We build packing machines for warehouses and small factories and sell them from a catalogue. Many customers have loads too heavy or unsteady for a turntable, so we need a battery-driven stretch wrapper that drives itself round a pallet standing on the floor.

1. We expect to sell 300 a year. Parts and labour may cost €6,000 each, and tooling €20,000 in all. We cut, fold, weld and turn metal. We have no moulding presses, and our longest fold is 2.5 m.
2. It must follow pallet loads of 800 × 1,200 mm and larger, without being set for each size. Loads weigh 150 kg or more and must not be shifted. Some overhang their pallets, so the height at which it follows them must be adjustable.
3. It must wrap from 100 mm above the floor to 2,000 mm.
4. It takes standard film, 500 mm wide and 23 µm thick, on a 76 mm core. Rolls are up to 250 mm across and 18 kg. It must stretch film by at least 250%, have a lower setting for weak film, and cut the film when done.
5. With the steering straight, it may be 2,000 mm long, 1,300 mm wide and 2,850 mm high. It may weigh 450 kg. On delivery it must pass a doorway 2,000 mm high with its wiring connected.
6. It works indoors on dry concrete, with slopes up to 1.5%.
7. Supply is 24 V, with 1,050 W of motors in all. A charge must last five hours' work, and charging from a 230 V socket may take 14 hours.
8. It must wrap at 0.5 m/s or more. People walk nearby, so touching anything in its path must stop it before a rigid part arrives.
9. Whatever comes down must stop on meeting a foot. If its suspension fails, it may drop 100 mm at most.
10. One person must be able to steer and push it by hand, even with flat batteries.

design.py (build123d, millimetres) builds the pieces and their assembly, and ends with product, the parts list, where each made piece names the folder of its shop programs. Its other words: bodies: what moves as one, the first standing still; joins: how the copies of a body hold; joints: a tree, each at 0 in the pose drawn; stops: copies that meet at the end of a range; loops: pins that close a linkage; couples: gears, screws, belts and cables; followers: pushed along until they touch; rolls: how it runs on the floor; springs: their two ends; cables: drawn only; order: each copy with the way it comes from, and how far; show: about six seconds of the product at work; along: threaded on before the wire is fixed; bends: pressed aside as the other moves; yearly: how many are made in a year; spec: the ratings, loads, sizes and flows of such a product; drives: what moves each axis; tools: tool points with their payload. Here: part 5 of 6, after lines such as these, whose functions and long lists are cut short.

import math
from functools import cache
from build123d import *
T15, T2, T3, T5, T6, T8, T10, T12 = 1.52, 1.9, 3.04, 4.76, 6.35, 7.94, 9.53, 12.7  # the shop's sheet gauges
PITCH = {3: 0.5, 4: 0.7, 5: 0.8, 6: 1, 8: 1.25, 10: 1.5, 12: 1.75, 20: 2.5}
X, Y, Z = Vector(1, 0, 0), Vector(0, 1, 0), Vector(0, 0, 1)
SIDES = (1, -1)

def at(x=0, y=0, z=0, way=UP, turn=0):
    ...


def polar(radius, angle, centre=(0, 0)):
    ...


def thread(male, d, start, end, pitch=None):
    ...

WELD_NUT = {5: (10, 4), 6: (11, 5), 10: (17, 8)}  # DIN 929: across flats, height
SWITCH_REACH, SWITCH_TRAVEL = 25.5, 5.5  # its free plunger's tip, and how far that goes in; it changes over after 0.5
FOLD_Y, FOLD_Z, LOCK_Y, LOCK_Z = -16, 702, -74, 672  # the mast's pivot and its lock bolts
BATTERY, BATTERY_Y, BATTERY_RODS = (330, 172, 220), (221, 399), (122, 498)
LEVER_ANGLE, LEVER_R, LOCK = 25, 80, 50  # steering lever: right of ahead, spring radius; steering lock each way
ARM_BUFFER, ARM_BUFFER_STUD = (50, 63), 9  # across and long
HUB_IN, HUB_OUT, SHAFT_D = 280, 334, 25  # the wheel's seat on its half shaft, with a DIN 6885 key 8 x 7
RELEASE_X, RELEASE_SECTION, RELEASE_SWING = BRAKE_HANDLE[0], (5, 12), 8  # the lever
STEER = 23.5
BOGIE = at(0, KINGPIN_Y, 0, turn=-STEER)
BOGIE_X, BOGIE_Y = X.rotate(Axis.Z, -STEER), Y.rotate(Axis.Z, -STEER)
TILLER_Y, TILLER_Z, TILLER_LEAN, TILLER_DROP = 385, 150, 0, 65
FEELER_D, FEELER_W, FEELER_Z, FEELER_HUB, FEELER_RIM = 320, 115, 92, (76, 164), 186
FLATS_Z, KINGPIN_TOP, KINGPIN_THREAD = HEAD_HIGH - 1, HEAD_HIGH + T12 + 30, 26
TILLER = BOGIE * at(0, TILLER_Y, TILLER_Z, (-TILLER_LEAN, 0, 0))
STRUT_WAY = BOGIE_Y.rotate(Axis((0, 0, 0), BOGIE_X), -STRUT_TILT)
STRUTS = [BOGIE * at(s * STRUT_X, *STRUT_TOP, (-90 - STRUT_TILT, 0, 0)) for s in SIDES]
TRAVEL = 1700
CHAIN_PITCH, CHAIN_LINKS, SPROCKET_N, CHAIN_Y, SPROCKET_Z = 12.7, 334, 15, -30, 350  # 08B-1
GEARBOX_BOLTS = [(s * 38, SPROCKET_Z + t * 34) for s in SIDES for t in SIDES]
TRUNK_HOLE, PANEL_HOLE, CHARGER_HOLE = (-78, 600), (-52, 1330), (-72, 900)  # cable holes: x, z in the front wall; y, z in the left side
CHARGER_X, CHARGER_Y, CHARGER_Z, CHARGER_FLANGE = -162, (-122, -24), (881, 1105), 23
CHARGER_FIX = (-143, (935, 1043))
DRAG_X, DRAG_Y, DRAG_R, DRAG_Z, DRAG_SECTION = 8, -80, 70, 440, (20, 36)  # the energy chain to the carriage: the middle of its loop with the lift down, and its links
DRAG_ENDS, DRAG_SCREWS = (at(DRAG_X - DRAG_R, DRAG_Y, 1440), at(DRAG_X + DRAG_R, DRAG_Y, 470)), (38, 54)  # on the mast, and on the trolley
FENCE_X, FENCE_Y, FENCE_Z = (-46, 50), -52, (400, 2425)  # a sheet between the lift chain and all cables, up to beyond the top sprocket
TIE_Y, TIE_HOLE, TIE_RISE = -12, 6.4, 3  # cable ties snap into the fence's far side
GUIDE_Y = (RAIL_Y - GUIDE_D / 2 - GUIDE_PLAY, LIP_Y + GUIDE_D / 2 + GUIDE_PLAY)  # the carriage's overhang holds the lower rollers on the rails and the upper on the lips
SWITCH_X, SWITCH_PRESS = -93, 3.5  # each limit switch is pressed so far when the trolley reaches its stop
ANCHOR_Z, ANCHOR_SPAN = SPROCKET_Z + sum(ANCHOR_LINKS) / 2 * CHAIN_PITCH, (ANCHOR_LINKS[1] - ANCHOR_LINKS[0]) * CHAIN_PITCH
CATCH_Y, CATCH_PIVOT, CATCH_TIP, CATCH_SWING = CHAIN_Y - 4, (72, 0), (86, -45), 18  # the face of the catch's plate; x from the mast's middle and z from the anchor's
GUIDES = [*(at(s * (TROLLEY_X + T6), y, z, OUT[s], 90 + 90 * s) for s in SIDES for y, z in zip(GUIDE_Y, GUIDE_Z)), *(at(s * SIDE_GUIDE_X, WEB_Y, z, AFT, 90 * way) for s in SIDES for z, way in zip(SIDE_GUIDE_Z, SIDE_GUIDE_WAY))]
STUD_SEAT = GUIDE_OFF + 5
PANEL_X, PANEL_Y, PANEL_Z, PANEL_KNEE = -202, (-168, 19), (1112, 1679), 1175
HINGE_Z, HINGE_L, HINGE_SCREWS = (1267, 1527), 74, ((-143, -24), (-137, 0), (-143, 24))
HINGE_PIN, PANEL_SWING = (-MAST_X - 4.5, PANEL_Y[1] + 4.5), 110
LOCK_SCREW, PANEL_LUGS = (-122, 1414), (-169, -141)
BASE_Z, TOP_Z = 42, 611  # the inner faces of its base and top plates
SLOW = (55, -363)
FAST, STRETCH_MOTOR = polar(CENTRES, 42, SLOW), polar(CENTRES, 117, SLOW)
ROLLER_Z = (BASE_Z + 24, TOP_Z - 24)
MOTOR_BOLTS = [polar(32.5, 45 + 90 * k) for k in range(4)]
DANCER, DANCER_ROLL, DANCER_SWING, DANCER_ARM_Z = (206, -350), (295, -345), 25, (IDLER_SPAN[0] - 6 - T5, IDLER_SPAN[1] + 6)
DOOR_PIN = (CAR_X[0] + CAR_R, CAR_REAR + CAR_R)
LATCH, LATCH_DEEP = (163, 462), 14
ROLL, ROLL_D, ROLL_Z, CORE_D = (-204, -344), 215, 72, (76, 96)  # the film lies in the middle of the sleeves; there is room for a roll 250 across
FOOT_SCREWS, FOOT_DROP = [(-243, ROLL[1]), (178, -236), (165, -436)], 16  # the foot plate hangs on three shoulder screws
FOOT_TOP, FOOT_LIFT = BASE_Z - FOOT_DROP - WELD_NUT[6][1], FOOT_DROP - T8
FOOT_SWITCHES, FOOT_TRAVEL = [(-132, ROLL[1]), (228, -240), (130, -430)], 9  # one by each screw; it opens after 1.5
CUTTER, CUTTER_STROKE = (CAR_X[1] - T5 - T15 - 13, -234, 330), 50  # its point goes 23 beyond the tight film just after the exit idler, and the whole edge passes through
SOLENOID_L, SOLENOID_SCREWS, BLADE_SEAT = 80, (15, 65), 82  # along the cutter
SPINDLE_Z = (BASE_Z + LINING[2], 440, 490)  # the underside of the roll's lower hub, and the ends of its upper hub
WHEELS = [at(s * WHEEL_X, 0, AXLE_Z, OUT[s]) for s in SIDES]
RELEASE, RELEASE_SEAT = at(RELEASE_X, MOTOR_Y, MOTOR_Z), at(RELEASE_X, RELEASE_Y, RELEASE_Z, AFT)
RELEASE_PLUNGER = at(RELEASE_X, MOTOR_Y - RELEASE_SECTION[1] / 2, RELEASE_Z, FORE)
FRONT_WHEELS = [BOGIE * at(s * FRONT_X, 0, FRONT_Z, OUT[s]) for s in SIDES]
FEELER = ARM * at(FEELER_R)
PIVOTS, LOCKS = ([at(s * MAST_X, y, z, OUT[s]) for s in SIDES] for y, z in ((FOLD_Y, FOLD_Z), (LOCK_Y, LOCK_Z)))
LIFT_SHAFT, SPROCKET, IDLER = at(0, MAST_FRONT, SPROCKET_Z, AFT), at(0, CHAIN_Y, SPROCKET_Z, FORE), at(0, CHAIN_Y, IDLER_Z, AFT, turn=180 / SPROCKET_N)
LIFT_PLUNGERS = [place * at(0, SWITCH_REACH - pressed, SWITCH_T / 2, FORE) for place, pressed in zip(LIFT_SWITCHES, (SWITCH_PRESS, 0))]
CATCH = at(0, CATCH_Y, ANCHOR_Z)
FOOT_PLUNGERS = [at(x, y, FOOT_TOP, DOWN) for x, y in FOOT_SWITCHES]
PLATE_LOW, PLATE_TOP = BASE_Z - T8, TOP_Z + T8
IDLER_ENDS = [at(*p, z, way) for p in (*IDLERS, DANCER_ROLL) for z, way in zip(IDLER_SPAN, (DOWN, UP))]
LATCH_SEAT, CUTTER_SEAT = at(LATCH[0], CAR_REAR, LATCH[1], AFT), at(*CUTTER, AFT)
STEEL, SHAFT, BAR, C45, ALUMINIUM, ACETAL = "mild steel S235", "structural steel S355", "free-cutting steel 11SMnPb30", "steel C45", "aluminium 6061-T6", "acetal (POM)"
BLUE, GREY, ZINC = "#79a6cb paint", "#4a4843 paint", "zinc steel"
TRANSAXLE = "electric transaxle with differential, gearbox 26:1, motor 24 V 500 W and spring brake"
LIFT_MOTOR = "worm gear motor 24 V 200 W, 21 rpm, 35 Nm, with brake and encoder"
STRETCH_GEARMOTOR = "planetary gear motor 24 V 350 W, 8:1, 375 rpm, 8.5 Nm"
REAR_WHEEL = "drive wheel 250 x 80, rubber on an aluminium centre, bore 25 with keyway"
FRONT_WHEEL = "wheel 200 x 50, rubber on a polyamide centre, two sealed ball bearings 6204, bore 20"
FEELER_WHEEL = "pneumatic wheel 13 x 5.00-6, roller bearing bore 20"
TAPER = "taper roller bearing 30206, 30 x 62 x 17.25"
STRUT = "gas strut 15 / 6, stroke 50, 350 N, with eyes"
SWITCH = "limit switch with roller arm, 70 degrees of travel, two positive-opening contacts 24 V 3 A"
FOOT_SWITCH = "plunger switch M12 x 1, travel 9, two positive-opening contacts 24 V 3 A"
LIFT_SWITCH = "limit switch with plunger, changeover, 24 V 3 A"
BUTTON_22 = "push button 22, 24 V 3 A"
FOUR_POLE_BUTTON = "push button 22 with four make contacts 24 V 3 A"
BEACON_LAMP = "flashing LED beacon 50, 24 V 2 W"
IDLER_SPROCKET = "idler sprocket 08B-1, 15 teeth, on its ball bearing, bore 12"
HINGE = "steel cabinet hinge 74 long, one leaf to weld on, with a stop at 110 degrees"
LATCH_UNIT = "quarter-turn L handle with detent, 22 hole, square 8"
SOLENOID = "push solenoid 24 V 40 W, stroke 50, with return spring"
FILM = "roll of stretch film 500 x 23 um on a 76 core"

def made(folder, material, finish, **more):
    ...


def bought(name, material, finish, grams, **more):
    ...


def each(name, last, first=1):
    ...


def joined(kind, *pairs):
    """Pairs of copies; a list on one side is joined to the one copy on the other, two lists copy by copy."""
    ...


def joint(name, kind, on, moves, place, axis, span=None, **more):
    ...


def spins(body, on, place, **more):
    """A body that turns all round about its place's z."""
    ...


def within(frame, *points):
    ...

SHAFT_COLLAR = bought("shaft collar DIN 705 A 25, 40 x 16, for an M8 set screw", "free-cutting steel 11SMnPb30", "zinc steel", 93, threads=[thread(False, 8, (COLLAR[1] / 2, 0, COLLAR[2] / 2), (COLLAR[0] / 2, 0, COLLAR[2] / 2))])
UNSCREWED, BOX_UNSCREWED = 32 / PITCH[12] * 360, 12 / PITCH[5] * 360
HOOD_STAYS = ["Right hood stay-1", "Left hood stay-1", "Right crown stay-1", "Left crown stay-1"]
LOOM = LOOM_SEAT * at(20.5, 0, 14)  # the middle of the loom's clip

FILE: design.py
def drag_run(dy):
    """A cable's points in the energy chain: those that stay on the mast, and those that go with the trolley."""
    bend = [(x, DRAG_Y + dy, z) for x, z in (polar(DRAG_R, a, (DRAG_X, DRAG_Z)) for a in range(180, 361, 45))]
    return [*within(DRAG_ENDS[0], (0, dy, 0), (0, dy, -100)), *((DRAG_X - DRAG_R, DRAG_Y + dy, z) for z in (1000, 600, 480)), *bend], within(DRAG_ENDS[1], (0, dy, 0), (0, dy, 30))


def over_hinge(dx, dz):
    """A core of the loom: through its clip, and down in a loop that pays out as the mast folds."""
    x, y, z = LOOM.position + Vector(dx, 0, dz)
    return (x - 8, y + 45, z + 4), (x, y + 8, z), (x, y - 8, z), (x - 40, y - 34, z - 30), (x - 66, y - 36 + dz, z - 110), (x - 60, y - 70, z - 150 - dz), (x - 52, y - 104 - dz, z - 110)


def into_mast(dx, dz):
    """A core of the loom: up beside the lift motor, and through the grommet in the mast's front wall."""
    x, z = TRUNK_HOLE[0] + dx, TRUNK_HOLE[1] + dz
    return (x - 14, 42 + dz, z - 52), (x, 18, z), (x, -10, z)


def tied(d, heights, dx=0, dy=0):
    """A cable's points in the ties at these heights, which hold a bundle d across."""
    return [(FENCE_X[0] - TIE_RISE - d / 2 + dx, TIE_Y + dy, z) for z in (heights[0] - 25, *heights, heights[-1] + 25)]


product = {
    "name": "Pallet wrapping robot",
    "yearly": 300,
    "pieces": {
        "Deck": made("deck", STEEL, BLUE, threads=[thread(False, 8, (0, y, T6), (0, y, 0)) for y in BATTERY_RODS]),
        "Drive box": made("drive_box", STEEL, BLUE),
        "Right skirt": made("right_skirt", STEEL, BLUE),
        "Left skirt": made("left_skirt", STEEL, BLUE),
        "Right corner skirt": made("right_corner_skirt", STEEL, BLUE),
        "Left corner skirt": made("left_corner_skirt", STEEL, BLUE),
        "Right fender": made("right_fender", STEEL, BLUE),
        "Left fender": made("left_fender", STEEL, BLUE),
        "Rear tunnel": made("rear_tunnel", STEEL, BLUE),
        "Front tunnel": made("front_tunnel", STEEL, BLUE),
        "Bulkhead": made("bulkhead", STEEL, BLUE),
        "Buffer seat": made("buffer_seat", STEEL, BLUE),
        "Arm buffer": bought("cellular polyurethane buffer 50 x 63 with an M10 stud, 80 J", "foam", "#8a8478 rubber", 95, threads=[thread(True, 10, (0, 0, 0), (0, 0, -ARM_BUFFER_STUD))]),
        "Axle bracket": made("axle_bracket", STEEL, BLUE),
        "Mast cheek": made("mast_cheek", STEEL, BLUE),
        "Gusset": made("gusset", STEEL, BLUE),
        "Mast stop": made("mast_stop", STEEL, BLUE),
        "Cheek shim": made("cheek_shim", STEEL, ZINC),
        "Battery rail": made("battery_rail", STEEL, BLUE),
        "Nose plate": made("nose_plate", STEEL, BLUE),
        "Head tube": made("head_tube", STEEL, BLUE),
        "Nose bracket": made("nose_bracket", STEEL, BLUE),
        "Nose stay": made("nose_stay", STEEL, BLUE),
        "Right crown stay": made("right_crown_stay", STEEL, BLUE),
        "Left crown stay": made("left_crown_stay", STEEL, BLUE),
        "Right hood stay": made("right_hood_stay", STEEL, BLUE),
        "Left hood stay": made("left_hood_stay", STEEL, BLUE),
        "Tub": made("tub", "ABS", "black plastic"),
        "Tub screw": {"bought": "ISO7380 M5x10", "finish": ZINC},
        "Hood": made("hood", "ABS", "#f0eeea plastic"),
        "Hood screw": {"bought": "ISO7380 M5x12", "finish": ZINC},
        "Hood nut": bought("hexagon weld nut M5, plain steel", "mild steel S235", BLUE, 2.1, threads=[thread(False, 5, (0, 0, WELD_NUT[5][1]), (0, 0, 0))]),
        "Earth nut": {"bought": "ISO7040 M8"},
        "Earth bolt": {"bought": "ISO4017 M8x20"},
        "Earth washer": {"bought": "ISO7089 M8"},
        "Battery": bought("sealed traction battery 12 V 110 Ah, M8 terminals", "ABS", "dark grey plastic", 31000, threads=[thread(False, 8, (s * 125, 0, BATTERY[2] + 8), (s * 125, 0, BATTERY[2] - 6)) for s in SIDES]),
        "Cable lug": bought("tubular cable lug 16 mm2, M8", "copper", "tin", 9),
        "Terminal lock": bought("wedge-locking washer pair M8", "steel C45", "zinc steel", 1.6),
        "Terminal bolt": {"bought": "ISO4017 M8x16"},
        "Battery clamp": made("battery_clamp", STEEL, ZINC),
        "Battery rod": {"bought": "ROD M8x245"},
        "Rod nut": {"bought": "ISO4032 M8"},
        "Battery nut": {"bought": "ISO7040 M8"},
        "Loom clip": bought("P-clip for a loom 25 across, M5", "PA6", "black plastic", 4),
        "Loom screw": {"bought": "ISO7380 M5x12", "finish": ZINC},
        "Loom nut": {"bought": "ISO7040 M5"},
        "Counterweight": made("counterweight", STEEL, "black paint"),
        "Weight lock": bought("wedge-locking washer pair M8", "steel C45", "zinc steel", 1.6),
        "Weight bolt": {"bought": "ISO4017 M8x90"},
        "Motor drive": bought("four-quadrant PWM motor drive 24 V 60 A", "aluminium 6063-T6", "black anodised", 550),
        "Contactor": bought("main contactor 100 A with a mirror contact, coil 24 V", "PA6", "black plastic", 380),
        "Main fuse": bought("battery fuse box with fuses of 80 A, 15 A and 5 A", "PA6", "black plastic", 90),
        "Safety relay": bought("two-channel safety relay 24 V with four safety contacts 6 A, a signal contact and a feedback loop", "PA6", "yellow plastic", 210),
        "Isolator": bought("battery isolator 24 V 150 A with a removable key", "PA6", "black plastic", 260),
        "Deck screw": {"bought": "ISO7380 M5x10", "finish": ZINC},
        "Deck grommet": bought("rubber grommet for a 25 hole in 6 mm plate", "rubber", "black rubber", 3.5, flexible=True),
        "Corner sensor": bought("inductive proximity sensor M12 x 1, 46 long, 24 V, range 4, PNP", "stainless steel 304", "stainless steel", 25, threads=[thread(True, 12, (0, 0, 0), (0, 0, -24), 1)]),
        "Corner sensor nut": bought("panel nut M12 x 1", "brass C360", "nickel", 4, threads=[thread(False, 12, (0, 0, 4), (0, 0, 0), 1)]),
        "Steering buffer": bought("rubber buffer 30 x 38 with an M8 stud", "rubber", "black rubber", 45, threads=[thread(True, 8, (0, 0, 0), (0, 0, -6))]),
        "Anchor post": made("anchor_post", BAR, ZINC),
        "Anchor lock": bought("wedge-locking washer pair M10", "steel C45", "zinc steel", 2.4),
        "Anchor bolt": {"bought": "ISO4017 M10x20"},
        "Steering spring": made("steering_spring", "spring steel", "blackened steel"),
        "Transaxle": bought(TRANSAXLE, "aluminium A380", "black paint", 13440),
        "Half shaft": bought(TRANSAXLE, "alloy steel 42CrMo4", "steel", 900, threads=[thread(False, 8, (0, 0, HUB_OUT - 0.5), (0, 0, HUB_OUT - 22.5))]),
        "Brake lever": bought(TRANSAXLE, "mild steel S235", "zinc steel", 60),
        "Release lug": made("release_lug", STEEL, BLUE),
        "Release switch": bought(FOOT_SWITCH, "brass C360", "nickel", 35, threads=[thread(True, 12, (0, 0, 0), (0, 0, -11), 1)]),
        "Release switch plunger": bought(FOOT_SWITCH, "stainless steel 304", "stainless steel", 6),
        "Brake handle": bought("twist-lock pull handle M12 x 1 with its Bowden cable", "PA6", "black plastic", 70, threads=[thread(True, 12, (0, 0, 0), (0, 0, -20), 1)]),
        "Brake handle nut": bought("panel nut M12 x 1", "brass C360", "nickel", 4, threads=[thread(False, 12, (0, 0, 4), (0, 0, 0), 1)]),
        "Axle lock": bought("wedge-locking washer pair M10", "steel C45", "zinc steel", 2.4),
        "Axle bolt": {"bought": "ISO4017 M10x30"},
        "Axle nut": bought("hexagon weld nut M10, plain steel", "mild steel S235", BLUE, 10.8, threads=[thread(False, 10, (0, 0, WELD_NUT[10][1]), (0, 0, 0))]),
        "Wheel key": bought("parallel key DIN6885 A 8 x 7 x 40, steel C45", "steel C45", "steel", 16.83),
        "Rear rim": bought(REAR_WHEEL, "aluminium A380", "aluminium", 1300),
        "Rear tyre": bought(REAR_WHEEL, "rubber", "black rubber", 2100),
        "Hub washer": made("hub_washer", STEEL, ZINC),
        "Hub lock": bought("wedge-locking washer pair M8", "steel C45", "zinc steel", 1.6),
        "Hub bolt": {"bought": "ISO4017 M8x20"},
        "Kingpin cup": bought(TAPER, "bearing steel 100Cr6", "steel", 76),
        "Kingpin cone": bought(TAPER, "bearing steel 100Cr6", "steel", 154),
        "Kingpin": made("kingpin", SHAFT, BLUE, threads=[thread(True, 20, (0, 0, KINGPIN_TOP), (0, 0, KINGPIN_TOP - KINGPIN_THREAD))]),
        "Front axle": made("front_axle", SHAFT, ZINC),
        "Axle collar": SHAFT_COLLAR,
        "Axle collar screw": {"bought": "ISO4026 M8x8"},
        "Bogie cheek": made("bogie_cheek", STEEL, BLUE),
        "Bogie top": made("bogie_top", STEEL, BLUE),
        "Steering horn": made("steering_horn", STEEL, BLUE),
        "Cross arm": made("cross_arm", STEEL, BLUE),
        "Guard": made("guard", STEEL, BLUE),
        "Guard top": made("guard_top", STEEL, BLUE),
        "Arm post": made("arm_post", STEEL, BLUE),
        "Post gusset": made("post_gusset", STEEL, BLUE),
        "Strut pin": made("strut_pin", SHAFT, GREY),
        "Steering lever": made("steering_lever", STEEL, ZINC),
        "Kingpin washer": {"bought": "ISO7089 M20"},
        "Kingpin nut": {"bought": "ISO7040 M20"},
        "Lever post": made("lever_post", BAR, ZINC),
        "Lever lock": bought("wedge-locking washer pair M10", "steel C45", "zinc steel", 2.4),
        "Lever bolt": {"bought": "ISO4017 M10x25"},
        "Front rim": bought(FRONT_WHEEL, "PA6", "black plastic", 680),
        "Front tyre": bought(FRONT_WHEEL, "rubber", "black rubber", 850),
        "Front bearing sleeve": bought(FRONT_WHEEL, "bearing steel 100Cr6", "steel", 130),
        "Wheel shim": bought("shim ring 20 x 28 x 1, steel, DIN 988", "steel DC01", "steel", 2.4),
        "Wheel circlip": bought("shaft circlip DIN 471 20 x 1.2, groove 19 x 1.3", "spring steel", "blackened steel", 1.308, flexible=True),
        "Bumper spring": made("bumper_spring", "spring steel", "black paint"),
        "Bumper rubber": made("bumper_rubber", "rubber", "black rubber"),
        "Bumper lever": made("bumper_lever", STEEL, BLUE),
        "Bumper screw": {"bought": "ISO7380 M6x16", "finish": ZINC},
        "Bumper nut": {"bought": "ISO7040 M6"},
        "Rest screw": {"bought": "ISO4017 M6x35", "finish": ZINC},
        "Rest nut": {"bought": "ISO4032 M6", "finish": ZINC},
        "Right switch housing": made("right_switch_housing", STEEL, BLUE),
        "Left switch housing": made("left_switch_housing", STEEL, BLUE),
        "Housing screw": {"bought": "ISO7380 M5x8", "finish": ZINC},
        "Bumper switch": bought(SWITCH, "PBT-GF30", "black plastic", 70),
        "Bumper switch arm": bought(SWITCH, "zinc", "zinc steel", 30),
        "Bumper switch screw": {"bought": "ISO7380 M4x35", "finish": ZINC},
        "Bumper switch nut": {"bought": "ISO10511 M4"},
        "Tiller stem": made("tiller_stem", STEEL, GREY),
        "Tiller back": made("tiller_back", STEEL, GREY),
        "Tiller cap": made("tiller_cap", STEEL, GREY),
        "Tiller loop": made("tiller_loop", STEEL, GREY),
        "Right fork": made("right_fork", STEEL, GREY),
        "Left fork": made("left_fork", STEEL, GREY),
        "Tiller cover": made("tiller_cover", STEEL, GREY),
        "Tiller screw": {"bought": "TAPPING 3.5x9.5"},
        "Drive button": bought(FOUR_POLE_BUTTON, "PA6", "white plastic", 45, threads=[thread(True, 22, (0, 0, 0), (0, 0, -20), 1.5)]),
        "Drive button nut": bought("lock nut M22 x 1.5", "PA6", "black plastic", 1, threads=[thread(False, 22, (0, 0, 4), (0, 0, 0), 1.5)]),
        "Tiller pin": made("tiller_pin", BAR, ZINC),
        "Tiller circlip": bought("shaft circlip DIN 471 12 x 1, groove 11.5 x 1.1", "spring steel", "blackened steel", 0.496, flexible=True),
        "Tiller washer": made("tiller_washer", ACETAL, "black plastic"),
        "Strut tube": bought(STRUT, "mild steel S235", ZINC, 70),
        "Strut rod": bought(STRUT, "steel C45", "chrome", 25),
        "Strut circlip": bought("shaft circlip DIN 471 8 x 0.8, groove 7.6 x 0.9", "spring steel", "blackened steel", 0.235, flexible=True),
        "Arm flange": made("arm_flange", STEEL, GREY),
        "Arm lock": bought("wedge-locking washer pair M10", "steel C45", "zinc steel", 2.4),
        "Arm bolt": {"bought": "ISO4017 M10x25"},
        "Inner arm": made("inner_arm", STEEL, GREY),
        "Outer arm": made("outer_arm", STEEL, GREY),
        "Crank plate": made("crank_plate", STEEL, GREY),
        "Crank cover": made("crank_cover", STEEL, GREY),
        "Feeler block": made("feeler_block", STEEL, GREY),
        "Clamp plate": made("clamp_plate", STEEL, GREY),
        "Clamp screw": {"bought": "ISO7380 M5x16", "finish": ZINC},
        "Feeler spindle": made("feeler_spindle", BAR, ZINC),
        "Clamp knob": bought("star knob 45 with an M10 x 40 stud", "PA6", "black plastic", 47, threads=[thread(True, 10, (0, 0, 0), (0, 0, -40))]),
        "Spindle knob": bought("star knob 60 with an M8 x 14 stud", "PA6", "black plastic", 50, threads=[thread(True, 8, (0, 0, 0), (0, 0, -14))]),
        "Feeler rim": bought(FEELER_WHEEL, "mild steel S235", "black paint", 1500),
        "Feeler tyre": bought(FEELER_WHEEL, "rubber", "black rubber", 1600),
        "Feeler circlip": bought("shaft circlip DIN 471 20 x 1.2, groove 19 x 1.3", "spring steel", "blackened steel", 1.308, flexible=True),
        "Mast shell": made("mast_shell", STEEL, GREY),
        "Mast side": made("mast_side", STEEL, GREY),
        "Mast rail": made("mast_rail", STEEL, GREY),
        "Pivot pad": made("pivot_pad", STEEL, GREY),
        "Cap lug": made("cap_lug", STEEL, GREY),
        "Mast cap": made("mast_cap", STEEL, GREY),
        "Strip lug": made("strip_lug", STEEL, GREY),
        "Cap screw": {"bought": "ISO7380 M6x16", "finish": ZINC},
        "Centre strip": made("centre_strip", STEEL, GREY),
        "Strip screw": {"bought": "ISO7380 M6x8", "finish": ZINC},
        "Strip nut": {"bought": "CLINCH M5"},
        "Foot strap": made("foot_strap", STEEL, GREY),
        "Strap screw": {"bought": "ISO7380 M5x8", "finish": ZINC},
        "Lip screw": {"bought": "ISO7380 M5x16", "finish": ZINC},
        "Lip nut": {"bought": "ISO7040 M5"},
        "Lift buffer": bought("rubber buffer 30 x 38 with an M8 stud", "rubber", "black rubber", 45, threads=[thread(True, 8, (0, 0, 0), (0, 0, -6))]),
        "Cable hanger": made("cable_hanger", STEEL, GREY),
        "Trolley hanger": made("trolley_hanger", STEEL, GREY),
        "Energy chain": bought("energy chain 20 x 36, bend radius 70, 1250 long, with its fixed end link", "PA6-GF30", "black plastic", 440),
        "Energy chain end": bought("moving end link for an energy chain 20 x 36", "PA6-GF30", "black plastic", 16),
        "Hanger screw": {"bought": "ISO7380 M5x10", "finish": ZINC},
        "Chain fence": made("chain_fence", STEEL, GREY),
        "Loom tie": bought("push-mount cable tie 4.8 x 160 for a 6.4 hole", "PA6", "black plastic", 1.2, flexible=True),
        "Lead tie": bought("push-mount cable tie 4.8 x 110 for a 6.4 hole", "PA6", "black plastic", 0.9, flexible=True),
        "Hatch cover": made("hatch_cover", STEEL, GREY),
        "Hatch screw": {"bought": "ISO7380 M5x6", "finish": ZINC},
        "Catch rack": made("catch_rack", STEEL, GREY),
        "Low rack": made("low_rack", STEEL, GREY),
        "Cable gland": bought("cable gland M16 x 1.5 for cables of 5 to 10", "PA6", "black plastic", 6, threads=[thread(True, 16, (0, 0, 0), (0, 0, -8), 1.5)]),
        "Limit bracket": made("limit_bracket", STEEL, GREY),
        "Limit screw": {"bought": "ISO7380 M5x6", "finish": ZINC},
        "Pivot bush": made("pivot_bush", BAR, ZINC),
        "Pivot washer": {"bought": "ISO7089 M12"},
        "Pivot bolt": {"bought": "ISO4017 M12x30"},
        "Lock washer": {"bought": "ISO7089 M12"},
        "Lock bolt": {"bought": "ISO4017 M12x30"},
        "Eye bolt": bought("lifting eye bolt DIN 580 M10", "steel C45", "zinc steel", 110, threads=[thread(True, 10, (0, 0, 0), (0, 0, -17))]),
        "Eye nut": {"bought": "ISO4032 M10"},
        "Beacon base": bought(BEACON_LAMP, "PC", "black plastic", 70, threads=[thread(True, 22, (0, 0, 0), (0, 0, -18), 1.5)]),
        "Beacon lens": bought(BEACON_LAMP, "PC", "#d8323c plastic", 30),
        "Beacon top": bought(BEACON_LAMP, "PC", "black plastic", 15),
        "Beacon nut": bought("lock nut M22 x 1.5", "PA6", "black plastic", 1, threads=[thread(False, 22, (0, 0, 4), (0, 0, 0), 1.5)]),
        "Lift motor": bought(LIFT_MOTOR, "aluminium A380", "dark grey paint", 6800, threads=[thread(False, 8, (x, 0, z - SPROCKET_Z), (x, 16, z - SPROCKET_Z)) for x, z in GEARBOX_BOLTS]),
        "Lift shaft": bought(LIFT_MOTOR, "steel C45", "steel", 245),
        "Gearbox lock": bought("wedge-locking washer pair M8", "steel C45", "zinc steel", 1.6),
        "Gearbox screw": {"bought": "ISO7380 M8x20", "finish": ZINC},
        "Sprocket key": bought("parallel key DIN6885 A 6 x 6 x 25, steel C45", "steel C45", "steel", 6.7),
        "Drive sprocket": bought("sprocket 08B-1, 15 teeth, bore 20, keyway 6", "steel C45", "blackened steel", 341, threads=[thread(False, 6, (22.5, 0, 14), (10, 0, 14)), thread(False, 6, (0, 22.5, 14), (0, 10, 14))]),
        "Sprocket screw": {"bought": "ISO4026 M6x10"},
        "Top sprocket": bought(IDLER_SPROCKET, "steel C45", "blackened steel", 130),
        "Top sprocket hub": bought(IDLER_SPROCKET, "bearing steel 100Cr6", "steel", 70),
        "Tension bar": made("tension_bar", STEEL, ZINC),
        "Top sprocket lock": bought("wedge-locking washer pair M12", "steel C45", "zinc steel", 3.2),
        "Top sprocket bolt": {"bought": "ISO4017 M12x40"},
        "Jack screw": {"bought": "ISO4026 M8x25"},
        "Tension lock": bought("wedge-locking washer pair M10", "steel C45", "zinc steel", 2.4),
        "Tension bolt": {"bought": "ISO4017 M10x40"},
        "Lift chain": bought("roller chain 08B-1, simplex, 330 pitches with its two connecting links", "steel C45", "blackened steel", 2930),
        "Mast grommet": bought("rubber grommet for a 30 hole in 3 mm plate", "rubber", "black rubber", 4, flexible=True),
        "Panel plate": made("panel_plate", STEEL, BLUE),
        "Panel gasket": made("panel_gasket", "foam", "black rubber"),  # closed-cell EPDM sponge
        "Panel screw": {"bought": "ISO7380 M5x12", "finish": ZINC},
        "Panel nut bar": made("panel_nut_bar", STEEL, GREY),
        "Terminal block": bought("terminal block 24 V 30 A with a plug-in strip for signals", "PA6", "light grey plastic", 70),
        "Terminal screw": {"bought": "ISO7380 M5x16", "finish": ZINC},
        "Standoff": {"bought": "STANDOFF M3x10"},
        "Control board": made("control_board", "FR4", "green plastic"),
        "Board screw": {"bought": "ISO7380 M3x6", "finish": ZINC},
        "Control box": made("control_box", STEEL, BLUE),
        "Panel lug": made("panel_lug", STEEL, BLUE),
        "Box lug": made("box_lug", STEEL, BLUE),
        "Box screw": {"bought": "ISO7380 M5x10", "finish": ZINC},
        "Fixed hinge leaf": bought(HINGE, "mild steel S235", BLUE, 45),
        "Moving hinge leaf": bought(HINGE, "mild steel S235", BLUE, 45),
        "Hinge nut": {"bought": "CLINCH M4"},
        "Hinge screw": {"bought": "ISO7380 M4x6", "finish": ZINC},
        "Panel foil": made("panel_foil", "PET", "#6fb0dc plastic"),
        "Program keypad": bought("membrane keypad with 3 keys", "PET", "#5d6468 plastic", 8),
        "Cycle keypad": bought("membrane keypad with 6 keys", "PET", "#5d6468 plastic", 8),
        "Carriage keypad": bought("membrane keypad with 2 keys", "PET", "#5d6468 plastic", 8),
        "Display": bought("three-digit LED display module 5 V", "PC", "#d9d9d0 plastic", 12),
        "Stop disc": bought("yellow legend disc 60 for an emergency stop", "PC", "yellow plastic", 3),
        "Emergency stop": bought("emergency stop button 22, two NC contacts 24 V 3 A", "PA6", "red plastic", 70, threads=[thread(True, 22, (0, 0, 0), (0, 0, -20), 1.5)]),
        "Main switch": bought("selector switch 22, 24 V 6 A", "PA6", "black plastic", 55, threads=[thread(True, 22, (0, 0, 0), (0, 0, -20), 1.5)]),
        "Panel button": bought(BUTTON_22, "PA6", "white plastic", 35, threads=[thread(True, 22, (0, 0, 0), (0, 0, -20), 1.5)]),
        "Blue button": bought(FOUR_POLE_BUTTON, "PA6", "#24507f plastic", 45, threads=[thread(True, 22, (0, 0, 0), (0, 0, -20), 1.5)]),
        "Panel nut": bought("lock nut M22 x 1.5", "PA6", "black plastic", 1, threads=[thread(False, 22, (0, 0, 4), (0, 0, 0), 1.5)]),
        "Tension knob": bought("potentiometer 10k with its knob, M10 x 0.75", "PA6", "black plastic", 22, threads=[thread(True, 10, (0, 0, 0), (0, 0, -8), 0.75)]),
        "Knob nut": bought("panel nut M10 x 0.75", "brass C360", "nickel", 1, threads=[thread(False, 10, (0, 0, 2), (0, 0, 0), 0.75)]),
        "Charger cover": made("charger_cover", STEEL, GREY),
        "Charger lid": made("charger_lid", STEEL, GREY),
        "Charger nut bar": made("charger_nut_bar", STEEL, GREY),
        "Charger cover screw": {"bought": "ISO7380 M4x10", "finish": ZINC},
        "Charger": bought("battery charger 230 V to 24 V 10 A, double insulated, with fused mains inlet and drive-inhibit contact", "aluminium 6063-T6", "black anodised", 900, threads=[thread(False, 4, (CHARGER_FIX[0], y + s * T15, z), (CHARGER_FIX[0], y + s * (T15 + 8), z)) for y, s in zip(CHARGER_Y, SIDES) for z in CHARGER_FIX[1]]),
        "Charger screw": {"bought": "ISO7380 M4x8", "finish": ZINC},
        "Trolley web": made("trolley_web", STEEL, GREY),
        "Trolley side": made("trolley_side", STEEL, GREY),
        "Trolley face": made("trolley_face", STEEL, GREY),
        "Trolley ledge": made("trolley_ledge", STEEL, GREY),
        "Anchor arm": made("anchor_arm", STEEL, GREY),
        "Chain anchor": made("chain_anchor", SHAFT, ZINC),
        "Catch plate": made("catch_plate", STEEL, GREY),
        "Catch pivot": bought("shoulder screw 10 x 8, M8, ISO 7379, 12.9", "alloy steel 42CrMo4", "blackened steel", 19, threads=[thread(True, 8, (0, 0, 0), (0, 0, -13))]),
        "Catch stop": {"bought": "ISO2338 10x16"},
        "Catch pin": bought("grooved pin with neck DIN 1469 6 x 16", "free-cutting steel 11SMnPb30", "steel", 3.2),
        "Catch anchor pin": bought("grooved pin with neck DIN 1469 6 x 25", "free-cutting steel 11SMnPb30", "steel", 5.2),
        "Catch spring": made("catch_spring", "spring steel", "blackened steel"),
        "Guide stud": made("guide_stud", BAR, ZINC),
        "Guide screw": {"bought": "ISO7380 M8x16", "finish": ZINC},
        "Guide roller": made("guide_roller", ACETAL, "white plastic"),
        "Guide bearing inner ring": {"bought": "BEARING 6001"},
        "Guide bearing outer ring": {"bought": "BEARING 6001"},
        "Guide circlip": bought("shaft circlip DIN 471 12 x 1, groove 11.5 x 1.1", "spring steel", "blackened steel", 0.496, flexible=True),
        "Lift switch": bought(LIFT_SWITCH, "PBT-GF30", "black plastic", 25),
        "Lift switch plunger": bought(LIFT_SWITCH, "stainless steel 304", "stainless steel", 5),
        "Lift switch screw": {"bought": "ISO7380 M4x25", "finish": ZINC},
        "Base plate": made("base_plate", STEEL, BLUE),
        "Carriage wall": made("carriage_wall", STEEL, BLUE),
        "Latch post": made("latch_post", STEEL, BLUE),
        "Frame block": made("frame_block", STEEL, BLUE),
        "Dowel block": made("dowel_block", STEEL, BLUE),
        "Plate dowel": {"bought": "ISO2338 6x20"},
        "Carriage hook": made("carriage_hook", STEEL, BLUE),
        "Carriage lug": made("carriage_lug", STEEL, BLUE),
        "Block screw": {"bought": "ISO7380 M5x16", "finish": ZINC},
        "Carriage lock": bought("wedge-locking washer pair M8", "steel C45", "zinc steel", 1.6),
        "Carriage bolt": {"bought": "ISO4017 M8x25"},
        "Top plate": made("top_plate", STEEL, BLUE),
        "Top plate screw": {"bought": "ISO7380 M6x16", "finish": ZINC},
        "Latch post screw": {"bought": "ISO7380 M5x16", "finish": ZINC},
        "Cover lug": made("cover_lug", STEEL, BLUE),
        "Photocell lug": made("photocell_lug", STEEL, BLUE),
        "Bearing housing": made("bearing_housing", ALUMINIUM, "aluminium"),
        "Housing bolt": {"bought": "ISO7380 M6x20", "finish": ZINC},
        "Roller bearing inner ring": {"bought": "BEARING 6204"},
        "Roller bearing outer ring": {"bought": "BEARING 6204"},
        "Wave washer": bought("wave spring washer for bearing 6204, 46.6 x 39.2 x 0.6, 90 N", "spring steel", "bright steel", 2.349, flexible=True),
        "Roller tube": made("roller_tube", STEEL, "steel"),
        "Lower journal": made("lower_journal", SHAFT, "steel"),
        "Drive journal": made("drive_journal", SHAFT, "steel"),
        "Roller sleeve": bought("polyurethane roller sleeve 60 x 80 x 510, 55 Shore A", "TPU", "#3a3a3a rubber", 1350),
        "Gear key": bought("key steel DIN 6880 5 x 5 x 96, round ends", "steel C45", "steel", 18),
        "Wheel hub": made("wheel_hub", C45, "blackened steel"),
        "Wheel screw": {"bought": "ISO7380 M6x30", "finish": ZINC},
        "Wheel 72": made("wheel_72", ACETAL, "white plastic"),
        "Wheel 69": made("wheel_69", ACETAL, "white plastic"),
        "Pinion 18": made("pinion_18", C45, "blackened steel"),
        "Pinion 21": made("pinion_21", C45, "blackened steel"),
        "Gear screw": {"bought": "ISO4026 M6x6"},
        "Stretch motor": bought(STRETCH_GEARMOTOR, "aluminium A380", "black paint", 4200, threads=[thread(False, 6, (x, y, 0), (x, y, -12)) for x, y in MOTOR_BOLTS]),
        "Stretch shaft": bought(STRETCH_GEARMOTOR, "steel C45", "steel", 175),
        "Motor key": bought("parallel key DIN6885 A 5 x 5 x 25, steel C45", "steel C45", "steel", 4.7),
        "Motor screw": {"bought": "ISO7380 M6x16", "finish": ZINC},
        "Idler tube": made("idler_tube", "aluminium 6063-T6", "aluminium"),
        "Idler cap": made("idler_cap", ACETAL, "black plastic"),
        "Idler bearing inner ring": {"bought": "BEARING 6001"},
        "Idler bearing outer ring": {"bought": "BEARING 6001"},
        "Idler stub": made("idler_stub", BAR, ZINC),
        "Dancer stub": made("dancer_stub", BAR, ZINC),
        "Idler screw": {"bought": "ISO7380 M6x16", "finish": ZINC},
        "Dancer screw": {"bought": "ISO7380 M6x12", "finish": ZINC},
        "Dancer bar": made("dancer_bar", STEEL, ZINC),
        "Dancer arm": made("dancer_arm", STEEL, ZINC),
        "Dancer bush": bought("flanged plain bush 12 x 14 x 9, flange 20, plastic", "acetal (POM)", "dark grey plastic", 1),
        "Dancer spacer": made("dancer_spacer", ACETAL, "black plastic"),
        "Dancer stop": {"bought": "ISO2338 8x24"},
        "Tail post": made("tail_post", BAR, ZINC),
        "Tail screw": {"bought": "ISO7380 M5x12", "finish": ZINC},
        "Base post": made("base_post", BAR, ZINC),
        "Post screw": {"bought": "ISO7380 M5x16", "finish": ZINC},
        "Dancer spring": made("dancer_spring", "spring steel", "blackened steel"),
        "Dancer sensor": bought("inductive proximity sensor M12 x 1, 37 long, 24 V, range 4, analogue 0 to 10 V", "stainless steel 304", "stainless steel", 25, threads=[thread(True, 12, (0, 0, 0), (0, 0, -15), 1)]),
        "Door switch": bought("tongue interlock switch, two positive-opening contacts and a signal contact 24 V 3 A", "PBT-GF30", "red plastic", 80),
        "Door switch screw": {"bought": "ISO4762 M4x35"},
        "Foot switch": bought(FOOT_SWITCH, "brass C360", "nickel", 35, threads=[thread(True, 12, (0, 0, 0), (0, 0, -11), 1)]),
        "Foot switch plunger": bought(FOOT_SWITCH, "stainless steel 304", "stainless steel", 6),
        "Top grommet": bought("rubber grommet for a 25 hole in 8 mm plate", "rubber", "black rubber", 3.5, flexible=True),
        "Lead clip": bought("P-clip for a cable 8 across", "PA6", "black plastic", 1),
        "Clip screw": {"bought": "ISO7380 M4x6", "finish": ZINC},
        "Door": made("door", STEEL, BLUE),
        "Door lug": made("door_lug", STEEL, BLUE),
        "Key lug": made("key_lug", STEEL, BLUE),
        "Door key": bought("flat key for a tongue interlock switch", "stainless steel 304", "stainless steel", 10),
        "Key screw": {"bought": "ISO7380 M4x6", "finish": ZINC},
        "Hinge pin": bought("shoulder screw 10 x 10, M8, ISO 7379, 12.9", "alloy steel 42CrMo4", "blackened steel", 20, threads=[thread(True, 8, (0, 0, 0), (0, 0, -13))]),
        "Hinge washer": {"bought": "NYLON M10"},
        "Door stop": {"bought": "ISO4762 M6x8"},
        "Pane": made("pane", "acrylic", "clear"),
        "Pane screw": {"bought": "ISO7380 M4x12", "finish": ZINC},
        "Pane nut": {"bought": "ISO10511 M4"},
        "Latch body": bought(LATCH_UNIT, "PA6-GF30", "black plastic", 25, threads=[thread(True, 22, (0, 0, 0), (0, 0, -LATCH_DEEP), 1.5)]),
        "Latch nut": bought("lock nut M22 x 1.5", "PA6", "black plastic", 1, threads=[thread(False, 22, (0, 0, 4), (0, 0, 0), 1.5)]),
        "Latch handle": bought(LATCH_UNIT, "zinc", "black paint", 110, threads=[thread(False, 5, (0, 0, -LATCH_DEEP - 4), (0, 0, 6 - LATCH_DEEP))]),
        "Latch tongue": made("latch_tongue", STEEL, ZINC),
        "Tongue screw": {"bought": "ISO7380 M5x8", "finish": ZINC},
        "Cover band": made("cover_band", STEEL, BLUE),
        "Cover top": made("cover_top", STEEL, BLUE),
        "Cap band": made("cap_band", STEEL, BLUE),
        "Cap top": made("cap_top", STEEL, BLUE),

        "Cover screw": {"bought": "ISO7380 M5x8", "finish": ZINC},
        "Sight glass": made("sight_glass", "acrylic", "clear"),
        "Sight screw": {"bought": "ISO7380 M4x12", "finish": ZINC},
        "Sight nut": {"bought": "ISO10511 M4"},
        "Buzzer": bought("panel buzzer 22, 24 V, 85 dB", "ABS", "black plastic", 25, threads=[thread(True, 22, (0, 0, 0), (0, 0, -12), 1.5)]),
        "Buzzer nut": bought("lock nut M22 x 1.5", "PA6", "black plastic", 1, threads=[thread(False, 22, (0, 0, 4), (0, 0, 0), 1.5)]),
        "Photocell": bought("diffuse photocell M18 x 1, 24 V PNP", "PBT-GF30", "black plastic", 30, threads=[thread(True, 18, (0, 0, 0), (0, 0, -14), 1)]),
        "Junction box": bought("terminal box 24 V with a keyed 45 A motor plug and 10 signal plugs", "PA6", "light grey plastic", 170),
        "Junction screw": {"bought": "ISO7380 M5x10", "finish": ZINC},
        "Foot plate": made("foot_plate", STEEL, BLUE),
        "Foot nut": bought("hexagon weld nut M6, plain steel", "mild steel S235", BLUE, 3, threads=[thread(False, 6, (0, 0, WELD_NUT[6][1]), (0, 0, 0))]),
        "Foot screw": bought("shoulder screw 8 x 16, M6, ISO 7379, 12.9", "alloy steel 42CrMo4", "blackened steel", 14, threads=[thread(True, 6, (0, 0, 0), (0, 0, -11))]),
        "Solenoid": bought(SOLENOID, "mild steel S235", "zinc steel", 380, threads=[thread(False, 4, (s * 13, 0, z), (s * 5.5, 0, z)) for s in SIDES for z in SOLENOID_SCREWS]),
        "Blade guard": made("blade_guard", STEEL, BLUE),
        "Solenoid screw": {"bought": "ISO7380 M4x12", "finish": ZINC},
        "Guard screw": {"bought": "ISO7380 M4x8", "finish": ZINC},
        "Plunger": bought(SOLENOID, "mild steel S235", "nickel", 48, threads=[thread(False, 3, (0, 0, BLADE_SEAT + 6), (-5, 0, BLADE_SEAT + 6))]),
        "Blade": made("blade", "stainless steel 420", "stainless steel"),
        "Blade screw": {"bought": "ISO7380 M3x5", "finish": ZINC},
        "Roll spindle": made("roll_spindle", BAR, ZINC),
        "Spindle lock": bought("wedge-locking washer pair M10", "steel C45", "zinc steel", 2.4),
        "Spindle screw": {"bought": "ISO7380 M10x25", "finish": ZINC},
        "Spindle circlip": bought("shaft circlip DIN 471 20 x 1.2, groove 19 x 1.3", "spring steel", "blackened steel", 1.308, flexible=True),
        "Brake lining": bought("friction lining ring 60 x 26 x 3", "phenolic laminate", "#6b5a48 plastic", 10),
        "Lower hub": made("lower_hub", ACETAL, "black plastic"),
        "Hub ring": bought("O-ring 68 x 4, NBR 50 Shore A", "rubber NBR", "black rubber", 3.4),
        "Brake washer": {"bought": "ISO7089 M24"},
        "Brake spring": made("brake_spring", "spring steel", "blackened steel"),
        "Brake collar": SHAFT_COLLAR,
        "Collar screw": {"bought": "ISO4026 M8x8"},
        "Upper hub": made("upper_hub", ACETAL, "black plastic"),
        "Film core": bought(FILM, "card", "#b58e62 plastic", 1100, prop=True),
        "Film": bought(FILM, "LDPE", "#e9dfc0 plastic", 13400, prop=True),
    },
    "bodies": {
        "chassis": [],
        "bogie": ["Deck grommet-5", *each("Kingpin cone", 2), "Kingpin-1", "Front axle-1", *each("Axle collar", 2), *each("Axle collar screw", 2), *each("Bogie cheek", 2), "Bogie top-1", "Steering horn-1", "Cross arm-1", *each("Guard", 2),
            *each("Guard top", 2), "Arm post-1", *each("Post gusset", 2), "Strut pin-1", "Steering lever-1", "Kingpin washer-1", "Kingpin nut-1", "Lever post-1", "Lever lock-1", "Lever bolt-1",
            *each("Front bearing sleeve", 2), *each("Wheel shim", 2), *each("Wheel circlip", 2), *each("Rest screw", 2), *each("Rest nut", 2),
            "Bumper spring-1", "Bumper rubber-1", *each("Bumper lever", 2), *each("Bumper screw", 8), *each("Bumper nut", 8), "Right switch housing-1", "Left switch housing-1",
            *each("Housing screw", 4), *each("Bumper switch", 2), *each("Bumper switch arm", 2), *each("Bumper switch screw", 4), *each("Bumper switch nut", 4), "Tiller pin-1", "Tiller circlip-1", *each("Tiller washer", 2),
            *each("Strut circlip", 2), "Arm flange-1", *each("Arm lock", 2), *each("Arm bolt", 2), "Inner arm-1", "Outer arm-1", *each("Crank plate", 2), "Crank cover-1", "Feeler block-1",
            "Clamp plate-1", *each("Clamp screw", 4), "Feeler spindle-1", "Clamp knob-1", "Spindle knob-1", "Feeler circlip-1"],
        "right wheel": ["Half shaft-1", "Wheel key-1", "Rear rim-1", "Rear tyre-1", "Hub washer-1", "Hub lock-1", "Hub bolt-1"],
        "left wheel": ["Half shaft-2", "Wheel key-2", "Rear rim-2", "Rear tyre-2", "Hub washer-2", "Hub lock-2", "Hub bolt-2"],
        "brake lever": ["Brake lever-1"],
        "release plunger": ["Release switch plunger-1"],
        "tiller": ["Strut pin-2", "Tiller stem-1", "Tiller back-1", "Tiller cap-1", *each("Tiller loop", 2), "Right fork-1", "Left fork-1", "Tiller cover-1", *each("Tiller screw", 4),
            *each("Drive button", 2), *each("Drive button nut", 2), *each("Strut circlip", 4, 3)],
        "front right wheel": ["Front rim-1", "Front tyre-1"],
        "front left wheel": ["Front rim-2", "Front tyre-2"],
        "right strut": ["Strut tube-1"],
        "left strut": ["Strut tube-2"],
        "right strut rod": ["Strut rod-1"],
        "left strut rod": ["Strut rod-2"],
        "feeler": ["Feeler rim-1", "Feeler tyre-1"],
        "mast": ["Mast shell-1", "Mast side-1", *each("Mast rail", 2), *each("Pivot pad", 2), *each("Cap lug", 2), "Mast cap-1", "Strip lug-1", *each("Cap screw", 6), "Centre strip-1",
            *each("Strip screw", 2), *each("Strip nut", 2), "Foot strap-1", *each("Strap screw", 2), *each("Lip screw", 2), *each("Lip nut", 2), *each("Lift buffer", 2), "Cable hanger-1",
            "Energy chain-1", *each("Hanger screw", 2), "Chain fence-1", *each("Loom tie", 4), *each("Lead tie", 4), "Hatch cover-1", *each("Hatch screw", 4), "Catch rack-1", "Low rack-1",
            "Charger lid-1", "Limit bracket-1", *each("Limit screw", 2), *each("Pivot bush", 2), *each("Pivot washer", 2), *each("Pivot bolt", 2), "Eye bolt-1", "Eye nut-1", "Beacon base-1",
            "Beacon lens-1", "Beacon top-1", "Beacon nut-1", "Lift motor-1", *each("Gearbox lock", 4), *each("Gearbox screw", 4), "Top sprocket hub-1", "Tension bar-1", "Top sprocket lock-1",
            "Top sprocket bolt-1", *each("Jack screw", 2), "Tension lock-1", "Tension bolt-1", "Lift chain-1", *each("Mast grommet", 3), "Panel plate-1", *each("Panel screw", 4),
            *each("Panel nut bar", 3), "Terminal block-1", *each("Terminal screw", 2), *each("Standoff", 8), "Control board-1", *each("Board screw", 8), "Box lug-1", "Panel gasket-1", *each("Fixed hinge leaf", 2),
            "Charger cover-1", *each("Charger nut bar", 2), *each("Charger cover screw", 4), "Charger-1", *each("Charger screw", 4)],
        "carriage": [*each("Cable gland", 2), "Trolley web-1", *each("Trolley side", 2), "Trolley face-1", "Trolley ledge-1", "Anchor arm-1", "Catch plate-1", "Catch pivot-1", "Catch stop-1",
            "Catch anchor pin-1", "Catch spring-1", "Trolley hanger-1", "Energy chain end-1", *each("Hanger screw", 4, 3), *each("Guide stud", 8), *each("Guide screw", 8), *each("Guide bearing inner ring", 8),
            *each("Guide circlip", 8), *each("Lift switch", 2), *each("Lift switch screw", 4), "Base plate-1", "Carriage wall-1", "Latch post-1", "Frame block-1", "Block screw-1", *each("Dowel block", 2),
            *each("Plate dowel", 2), *each("Carriage hook", 2), "Carriage lug-1", *each("Carriage lock", 2), *each("Carriage bolt", 2), "Top plate-1", *each("Top plate screw", 3), "Latch post screw-1",
            *each("Cover lug", 5), "Photocell lug-1", *each("Bearing housing", 4), *each("Housing bolt", 12), *each("Roller bearing outer ring", 4), *each("Wave washer", 2), "Stretch motor-1",
            *each("Motor screw", 4), *each("Idler bearing inner ring", 4), *each("Idler stub", 4), *each("Idler screw", 4), *each("Dancer bush", 2), "Dancer stop-1", "Base post-1", "Post screw-1",
            "Dancer spring-1", "Dancer sensor-1", "Door switch-1", *each("Door switch screw", 2), *each("Foot switch", 3), *each("Top grommet", 3), "Lead clip-1", "Clip screw-1", *each("Hinge pin", 2),
            "Hinge washer-1", "Door stop-1", "Cover band-1", "Cover top-1", "Cap band-1", "Cap top-1", *each("Cover screw", 5), "Sight glass-1", *each("Sight screw", 2), *each("Sight nut", 2), "Buzzer-1",
            "Buzzer nut-1", "Photocell-1", "Junction box-1", *each("Junction screw", 2), "Solenoid-1", *each("Blade guard", 2), *each("Solenoid screw", 2), *each("Guard screw", 2), "Roll spindle-1",
            "Spindle lock-1", "Spindle screw-1", "Spindle circlip-1", "Brake lining-1", "Brake spring-1", "Brake collar-1", "Collar screw-1"],
        "catch": ["Chain anchor-1", "Catch pin-1"],
        "right lock bolt": ["Lock washer-1", "Lock bolt-1"],
        "left lock bolt": ["Lock washer-2", "Lock bolt-2"],
        "sprocket": ["Lift shaft-1", "Sprocket key-1", "Drive sprocket-1", *each("Sprocket screw", 2)],
        "top sprocket": ["Top sprocket-1"],
        "panel": ["Control box-1", *each("Panel lug", 2), *each("Moving hinge leaf", 2), *each("Hinge nut", 6), *each("Hinge screw", 6), "Panel foil-1", "Program keypad-1", "Cycle keypad-1",
            "Carriage keypad-1", "Display-1", "Stop disc-1", "Emergency stop-1", "Main switch-1", "Panel button-1", *each("Blue button", 2), *each("Panel nut", 5), "Tension knob-1", "Knob nut-1"],
        "box screw": ["Box screw-1"],
        "guide roller 1": ["Guide roller-1", "Guide bearing outer ring-1"],
        "guide roller 2": ["Guide roller-2", "Guide bearing outer ring-2"],
        "guide roller 3": ["Guide roller-3", "Guide bearing outer ring-3"],
        "guide roller 4": ["Guide roller-4", "Guide bearing outer ring-4"],
        "guide roller 5": ["Guide roller-5", "Guide bearing outer ring-5"],
        "guide roller 6": ["Guide roller-6", "Guide bearing outer ring-6"],
        "guide roller 7": ["Guide roller-7", "Guide bearing outer ring-7"],
        "guide roller 8": ["Guide roller-8", "Guide bearing outer ring-8"],
        "low plunger": ["Lift switch plunger-1"],
        "high plunger": ["Lift switch plunger-2"],
        "slow roller": ["Roller bearing inner ring-1", "Roller bearing inner ring-3", "Roller tube-1", "Lower journal-1", "Drive journal-1", "Roller sleeve-1", "Gear key-1", *each("Wheel hub", 2),
            *each("Wheel screw", 8), "Wheel 72-1", "Wheel 69-1", *each("Gear screw", 2)],
        "fast roller": ["Roller bearing inner ring-2", "Roller bearing inner ring-4", "Roller tube-2", "Lower journal-2", "Drive journal-2", "Roller sleeve-2", "Gear key-2", "Pinion 18-1",
            "Pinion 21-1", "Gear screw-3", "Gear screw-5"],
        "stretch rotor": ["Pinion 18-2", "Gear screw-4", "Stretch shaft-1", "Motor key-1"],
        "entry idler": ["Idler tube-1", *each("Idler cap", 2), *each("Idler bearing outer ring", 2)],
        "exit idler": ["Idler tube-2", *each("Idler cap", 4, 3), *each("Idler bearing outer ring", 4, 3)],
        "dancer roller": ["Idler tube-3", *each("Idler cap", 6, 5), *each("Idler bearing outer ring", 6, 5)],
        "dancer": [*each("Idler bearing inner ring", 6, 5), *each("Dancer stub", 2), *each("Dancer screw", 2), "Dancer bar-1", *each("Dancer arm", 2), *each("Dancer spacer", 2), "Tail post-1",
            "Tail screw-1"],
        "door": ["Door-1", *each("Door lug", 2), "Key lug-1", "Door key-1", *each("Key screw", 2), "Pane-1", *each("Pane screw", 6), *each("Pane nut", 6), "Latch body-1", "Latch nut-1"],
        "latch": ["Latch handle-1", "Latch tongue-1", "Tongue screw-1"],
        "foot plate": ["Foot plate-1", *each("Foot nut", 3), *each("Foot screw", 3)],
        **{f"foot plunger {k}": [f"Foot switch plunger-{k}"] for k in (1, 2, 3)},
        "cutter": ["Plunger-1", "Blade-1", "Blade screw-1"],
        "film roll": ["Lower hub-1", "Hub ring-1", "Brake washer-1", "Film core-1", "Film-1"],
        "upper hub": ["Upper hub-1"],
    },
    "joins": [  # welds are MIG fillets; the covers' seams are TIG welded and dressed
        *joined("weld", ("Deck-1", ["Drive box-1", "Right skirt-1", "Left skirt-1", "Right corner skirt-1", "Left corner skirt-1", "Rear tunnel-1", "Front tunnel-1", *each("Axle bracket", 2), *each("Mast cheek", 2), *each("Gusset", 2), *each("Battery rail", 2), "Head tube-1", "Nose plate-1", "Nose stay-1", "Release lug-1"]), ("Head tube-1", "Nose plate-1"),
                ("Nose bracket-1", ["Nose stay-1", *each("Hood nut", 6)]), (HOOD_STAYS, each("Hood nut", 10, 7)),
                ("Drive box-1", ["Rear tunnel-1", "Right fender-1", "Left fender-1", "Right corner skirt-1", "Left corner skirt-1"]), ("Rear tunnel-1", ["Right skirt-1", "Left skirt-1", "Bulkhead-1"]), (["Right fender-1", "Left fender-1"], ["Right skirt-1", "Left skirt-1"]),
                ("Bulkhead-1", ["Right skirt-1", "Left skirt-1", "Buffer seat-1"]), (each("Axle bracket", 2), ["Axle nut-1", "Axle nut-3", "Axle nut-2", "Axle nut-4"]), (each("Mast cheek", 2), [*each("Gusset", 2), *HOOD_STAYS]), (each("Mast stop", 2), each("Mast cheek", 2)),
                (each("Bogie cheek", 2), "Kingpin-1"), (each("Bogie cheek", 2), "Steering horn-1"), (each("Bogie cheek", 2), "Bogie top-1"), (each("Bogie cheek", 2), "Cross arm-1"), (each("Bogie cheek", 2), "Strut pin-1"), ("Cross arm-1", [*each("Guard", 2), "Arm post-1", *each("Post gusset", 2)]), ("Arm post-1", each("Post gusset", 2)), (each("Guard", 2), each("Guard top", 2)),
                ("Tiller stem-1", ["Tiller back-1", "Tiller cap-1", *each("Tiller loop", 2), "Right fork-1", "Left fork-1"]), (["Right fork-1", "Left fork-1"], "Strut pin-2"), ("Right fork-1", "Left fork-1"),
                ("Inner arm-1", ["Arm flange-1", *each("Crank plate", 2)]), ("Outer arm-1", [*each("Crank plate", 2), "Feeler block-1"]), ("Crank cover-1", each("Crank plate", 2)),
                ("Mast shell-1", ["Mast side-1", "Mast rail-2", "Pivot pad-2", "Cap lug-2", "Cable hanger-1", "Chain fence-1"]), ([*each("Panel nut bar", 3), *each("Charger nut bar", 2)], "Mast shell-1"), ("Mast side-1", ["Mast rail-1", "Pivot pad-1", "Cap lug-1", "Catch rack-1", "Low rack-1"]), ("Charger cover-1", "Charger lid-1"), ("Mast cap-1", "Strip lug-1"), ("Panel plate-1", [*each("Fixed hinge leaf", 2), "Box lug-1"]), ("Control box-1", each("Panel lug", 2)),
                ("Trolley web-1", [*each("Trolley side", 2), "Anchor arm-1"]), ("Anchor arm-1", ["Catch plate-1", "Trolley hanger-1"]), ("Trolley face-1", [*each("Trolley side", 2), "Trolley ledge-1"]), ("Trolley ledge-1", each("Trolley side", 2)),
                ("Base plate-1", ["Carriage wall-1", "Latch post-1"]), ("Carriage wall-1", [*each("Dowel block", 2), *each("Carriage hook", 2), "Carriage lug-1"]), ("Top plate-1", [*each("Cover lug", 3), "Photocell lug-1"]), ("Cover top-1", ["Cover band-1", *each("Cover lug", 5, 4)]), ("Cap top-1", "Cap band-1"),
                (each("Roller tube", 2), [*each("Lower journal", 2), *each("Drive journal", 2)]), ("Dancer bar-1", each("Dancer arm", 2)), ("Door-1", [*each("Door lug", 2), "Key lug-1"]), ("Foot plate-1", each("Foot nut", 3))),
        *joined("press", ("Head tube-1", each("Kingpin cup", 2)), ("Kingpin-1", "Kingpin cone-1"), (each("Guide roller", 8), each("Guide bearing outer ring", 8)), ([*each("Lower journal", 2), *each("Drive journal", 2)], each("Roller bearing inner ring", 4)),
                (each("Idler tube", 3), ["Idler cap-1", "Idler cap-3", "Idler cap-5", "Idler cap-2", "Idler cap-4", "Idler cap-6"]), (each("Idler cap", 6), each("Idler bearing outer ring", 6)), (["Base plate-1", "Top plate-1"], each("Dancer bush", 2)), ("Base plate-1", "Dancer stop-1"),
                (each("Dowel block", 2), each("Plate dowel", 2)), ("Catch plate-1", ["Catch stop-1", "Catch anchor pin-1"]), ("Chain anchor-1", "Catch pin-1"), ("Centre strip-1", each("Strip nut", 2)), ("Panel plate-1", each("Standoff", 8)), ("Control box-1", each("Hinge nut", 6))),
        *joined("glue", ("Bumper spring-1", "Bumper rubber-1"), (each("Roller tube", 2), each("Roller sleeve", 2)), ("Base plate-1", "Brake lining-1"), ("Panel plate-1", "Panel gasket-1"), ("Panel foil-1", ["Control box-1", "Program keypad-1", "Cycle keypad-1", "Carriage keypad-1", "Display-1"])),
        *joined("snap", ("Chain fence-1", [*each("Loom tie", 4), *each("Lead tie", 4)])),
        *joined("rests", ("Film core-1", "Lower hub-1"))],
    "joints": [
        *(joint(name, "hinge", "chassis", name, place, X) for name, place in zip(("right wheel", "left wheel"), WHEELS)),
        joint("brake lever", "hinge", "chassis", "brake lever", RELEASE, X, (0, RELEASE_SWING), holds_by=["Brake lever-1", "Transaxle-1"]),
        joint("release plunger", "slide", "chassis", "release plunger", RELEASE_PLUNGER, -Y, (0, FOOT_TRAVEL)),
        joint("steering", "hinge", "chassis", "bogie", BOGIE, Z, (STEER - LOCK, STEER + LOCK), holds_by="load"),  # the spring steers right, and the load pushes the feeler back
        *(joint(name, "hinge", "bogie", name, place, BOGIE_X) for name, place in zip(("front right wheel", "front left wheel"), FRONT_WHEELS)),
        spins("feeler", "bogie", FEELER * at(z=FEELER_Z)),
        joint("tiller", "hinge", "bogie", "tiller", TILLER, -BOGIE_X, (0, TILLER_DROP), holds_by=["Strut tube-1", "Strut rod-1"]),
        *(joint(f"{side} strut", "hinge", "bogie", f"{side} strut", place, BOGIE_X) for side, place in zip(("right", "left"), STRUTS)),
        *(joint(f"{side} strut rod", "slide", f"{side} strut", f"{side} strut rod", place, STRUT_WAY, (-50, 0)) for side, place in zip(("right", "left"), STRUTS)),
        joint("fold", "hinge", "chassis", "mast", (0, FOLD_Y, FOLD_Z), -X, (0, 90), after={"right lock bolt": UNSCREWED, "left lock bolt": UNSCREWED, "tiller": TILLER_DROP}, holds_by=["Lock bolt-1", "Mast cheek-1"]),
        *(joint(name, "screw", "mast", name, place, place.z_axis.direction, (0, UNSCREWED), pitch=PITCH[12], comes_out=True) for name, place in zip(("right lock bolt", "left lock bolt"), LOCKS)),
        joint("panel", "hinge", "mast", "panel", (*HINGE_PIN, HINGE_Z[0]), -Z, (0, PANEL_SWING), after={"box screw": BOX_UNSCREWED}, holds_by=["Box screw-1", "Control box-1"]),
        joint("box screw", "screw", "mast", "box screw", (LOCK_SCREW[0], PANEL_Y[0], LOCK_SCREW[1]), -Y, (0, BOX_UNSCREWED), pitch=PITCH[5], comes_out=True),
        *(joint(name, "slide", "carriage", name, place, place.z_axis.direction, (pressed - SWITCH_TRAVEL, pressed)) for name, place, pressed in zip(("low plunger", "high plunger"), LIFT_PLUNGERS, (SWITCH_PRESS, 0))),
        joint("lift", "slide", "mast", "carriage", (0, sum(GUIDE_Y) / 2, ANCHOR_Z), Z, (0, TRAVEL)),
        joint("catch", "hinge", "carriage", "catch", CATCH * at(CATCH_PIVOT[0], 0, CATCH_PIVOT[1]), -Y, (0, CATCH_SWING), holds_by="load"),
        joint("sprocket", "hinge", "mast", "sprocket", SPROCKET, -Y), spins("top sprocket", "mast", IDLER),
        *(spins(f"guide roller {k + 1}", "carriage", place * at(z=STUD_SEAT + 4)) for k, place in enumerate(GUIDES)),
        spins("slow roller", "carriage", at(*SLOW, ROLLER_Z[1])), spins("fast roller", "carriage", at(*FAST, ROLLER_Z[1])), spins("stretch rotor", "carriage", at(*STRETCH_MOTOR, TOP_Z)),
        spins("entry idler", "carriage", IDLER_ENDS[1]), spins("exit idler", "carriage", IDLER_ENDS[3]), spins("dancer roller", "dancer", IDLER_ENDS[5]),
        spins("film roll", "carriage", at(*ROLL, ROLL_Z)), spins("upper hub", "carriage", at(*ROLL, SPINDLE_Z[1])),
        joint("dancer", "hinge", "carriage", "dancer", (*DANCER, BASE_Z), -Z, (0, DANCER_SWING)),
        joint("door", "hinge", "carriage", "door", (*DOOR_PIN, BASE_Z), -Z, (0, 90), after={"latch": 90}, holds_by=["Latch tongue-1", "Latch post-1"]),
        joint("latch", "hinge", "door", "latch", LATCH_SEAT, -Y, (0, 90), holds_by=["Latch handle-1", "Latch body-1"]),
        joint("cutter", "slide", "carriage", "cutter", CUTTER, -Y, (0, CUTTER_STROKE)),
        joint("foot plate", "slide", "carriage", "foot plate", (*FOOT_SCREWS[0], PLATE_LOW), Z, (0, FOOT_LIFT), holds_by="load"),
        *(joint(f"foot plunger {k + 1}", "slide", "carriage", f"foot plunger {k + 1}", place, Z, (0, FOOT_TRAVEL)) for k, place in enumerate(FOOT_PLUNGERS))],
    "stops": [{"joint": name, "at": value, "between": [a, b]} for name, value, a, b in (
        ("steering", STEER - LOCK, "Steering horn-1", "Nose plate-1"), ("steering", STEER + LOCK, "Steering horn-1", "Nose plate-1"),
        ("tiller", 0, "Tiller back-1", "Bogie cheek-1"), ("tiller", TILLER_DROP, "Strut pin-2", "Bogie cheek-1"), ("fold", 0, "Mast shell-1", "Mast stop-2"), ("fold", 90, "Mast shell-1", "Mast stop-2"),
        ("lift", 0, "Trolley side-1", "Foot strap-1"), ("lift", TRAVEL, "Trolley web-1", "Lift buffer-1"), ("dancer", 0, "Dancer arm-1", "Dancer stop-1"), ("dancer", DANCER_SWING, "Dancer arm-1", "Dancer stop-1"),
        ("door", 0, "Door-1", "Latch post-1"), ("door", 90, "Door-1", "Door stop-1"), ("foot plate", 0, "Foot screw-1", "Base plate-1"), ("foot plate", FOOT_LIFT, "Foot nut-1", "Base plate-1"),
        ("catch", 0, "Chain anchor-1", "Catch stop-1"), ("catch", CATCH_SWING, "Chain anchor-1", "Catch stop-1"), ("panel", PANEL_SWING, "Moving hinge leaf-1", "Fixed hinge leaf-1"))],
    "bends": [["Steering buffer-1", "Steering lever-1"], ["Arm buffer-1", "Inner arm-1"]],
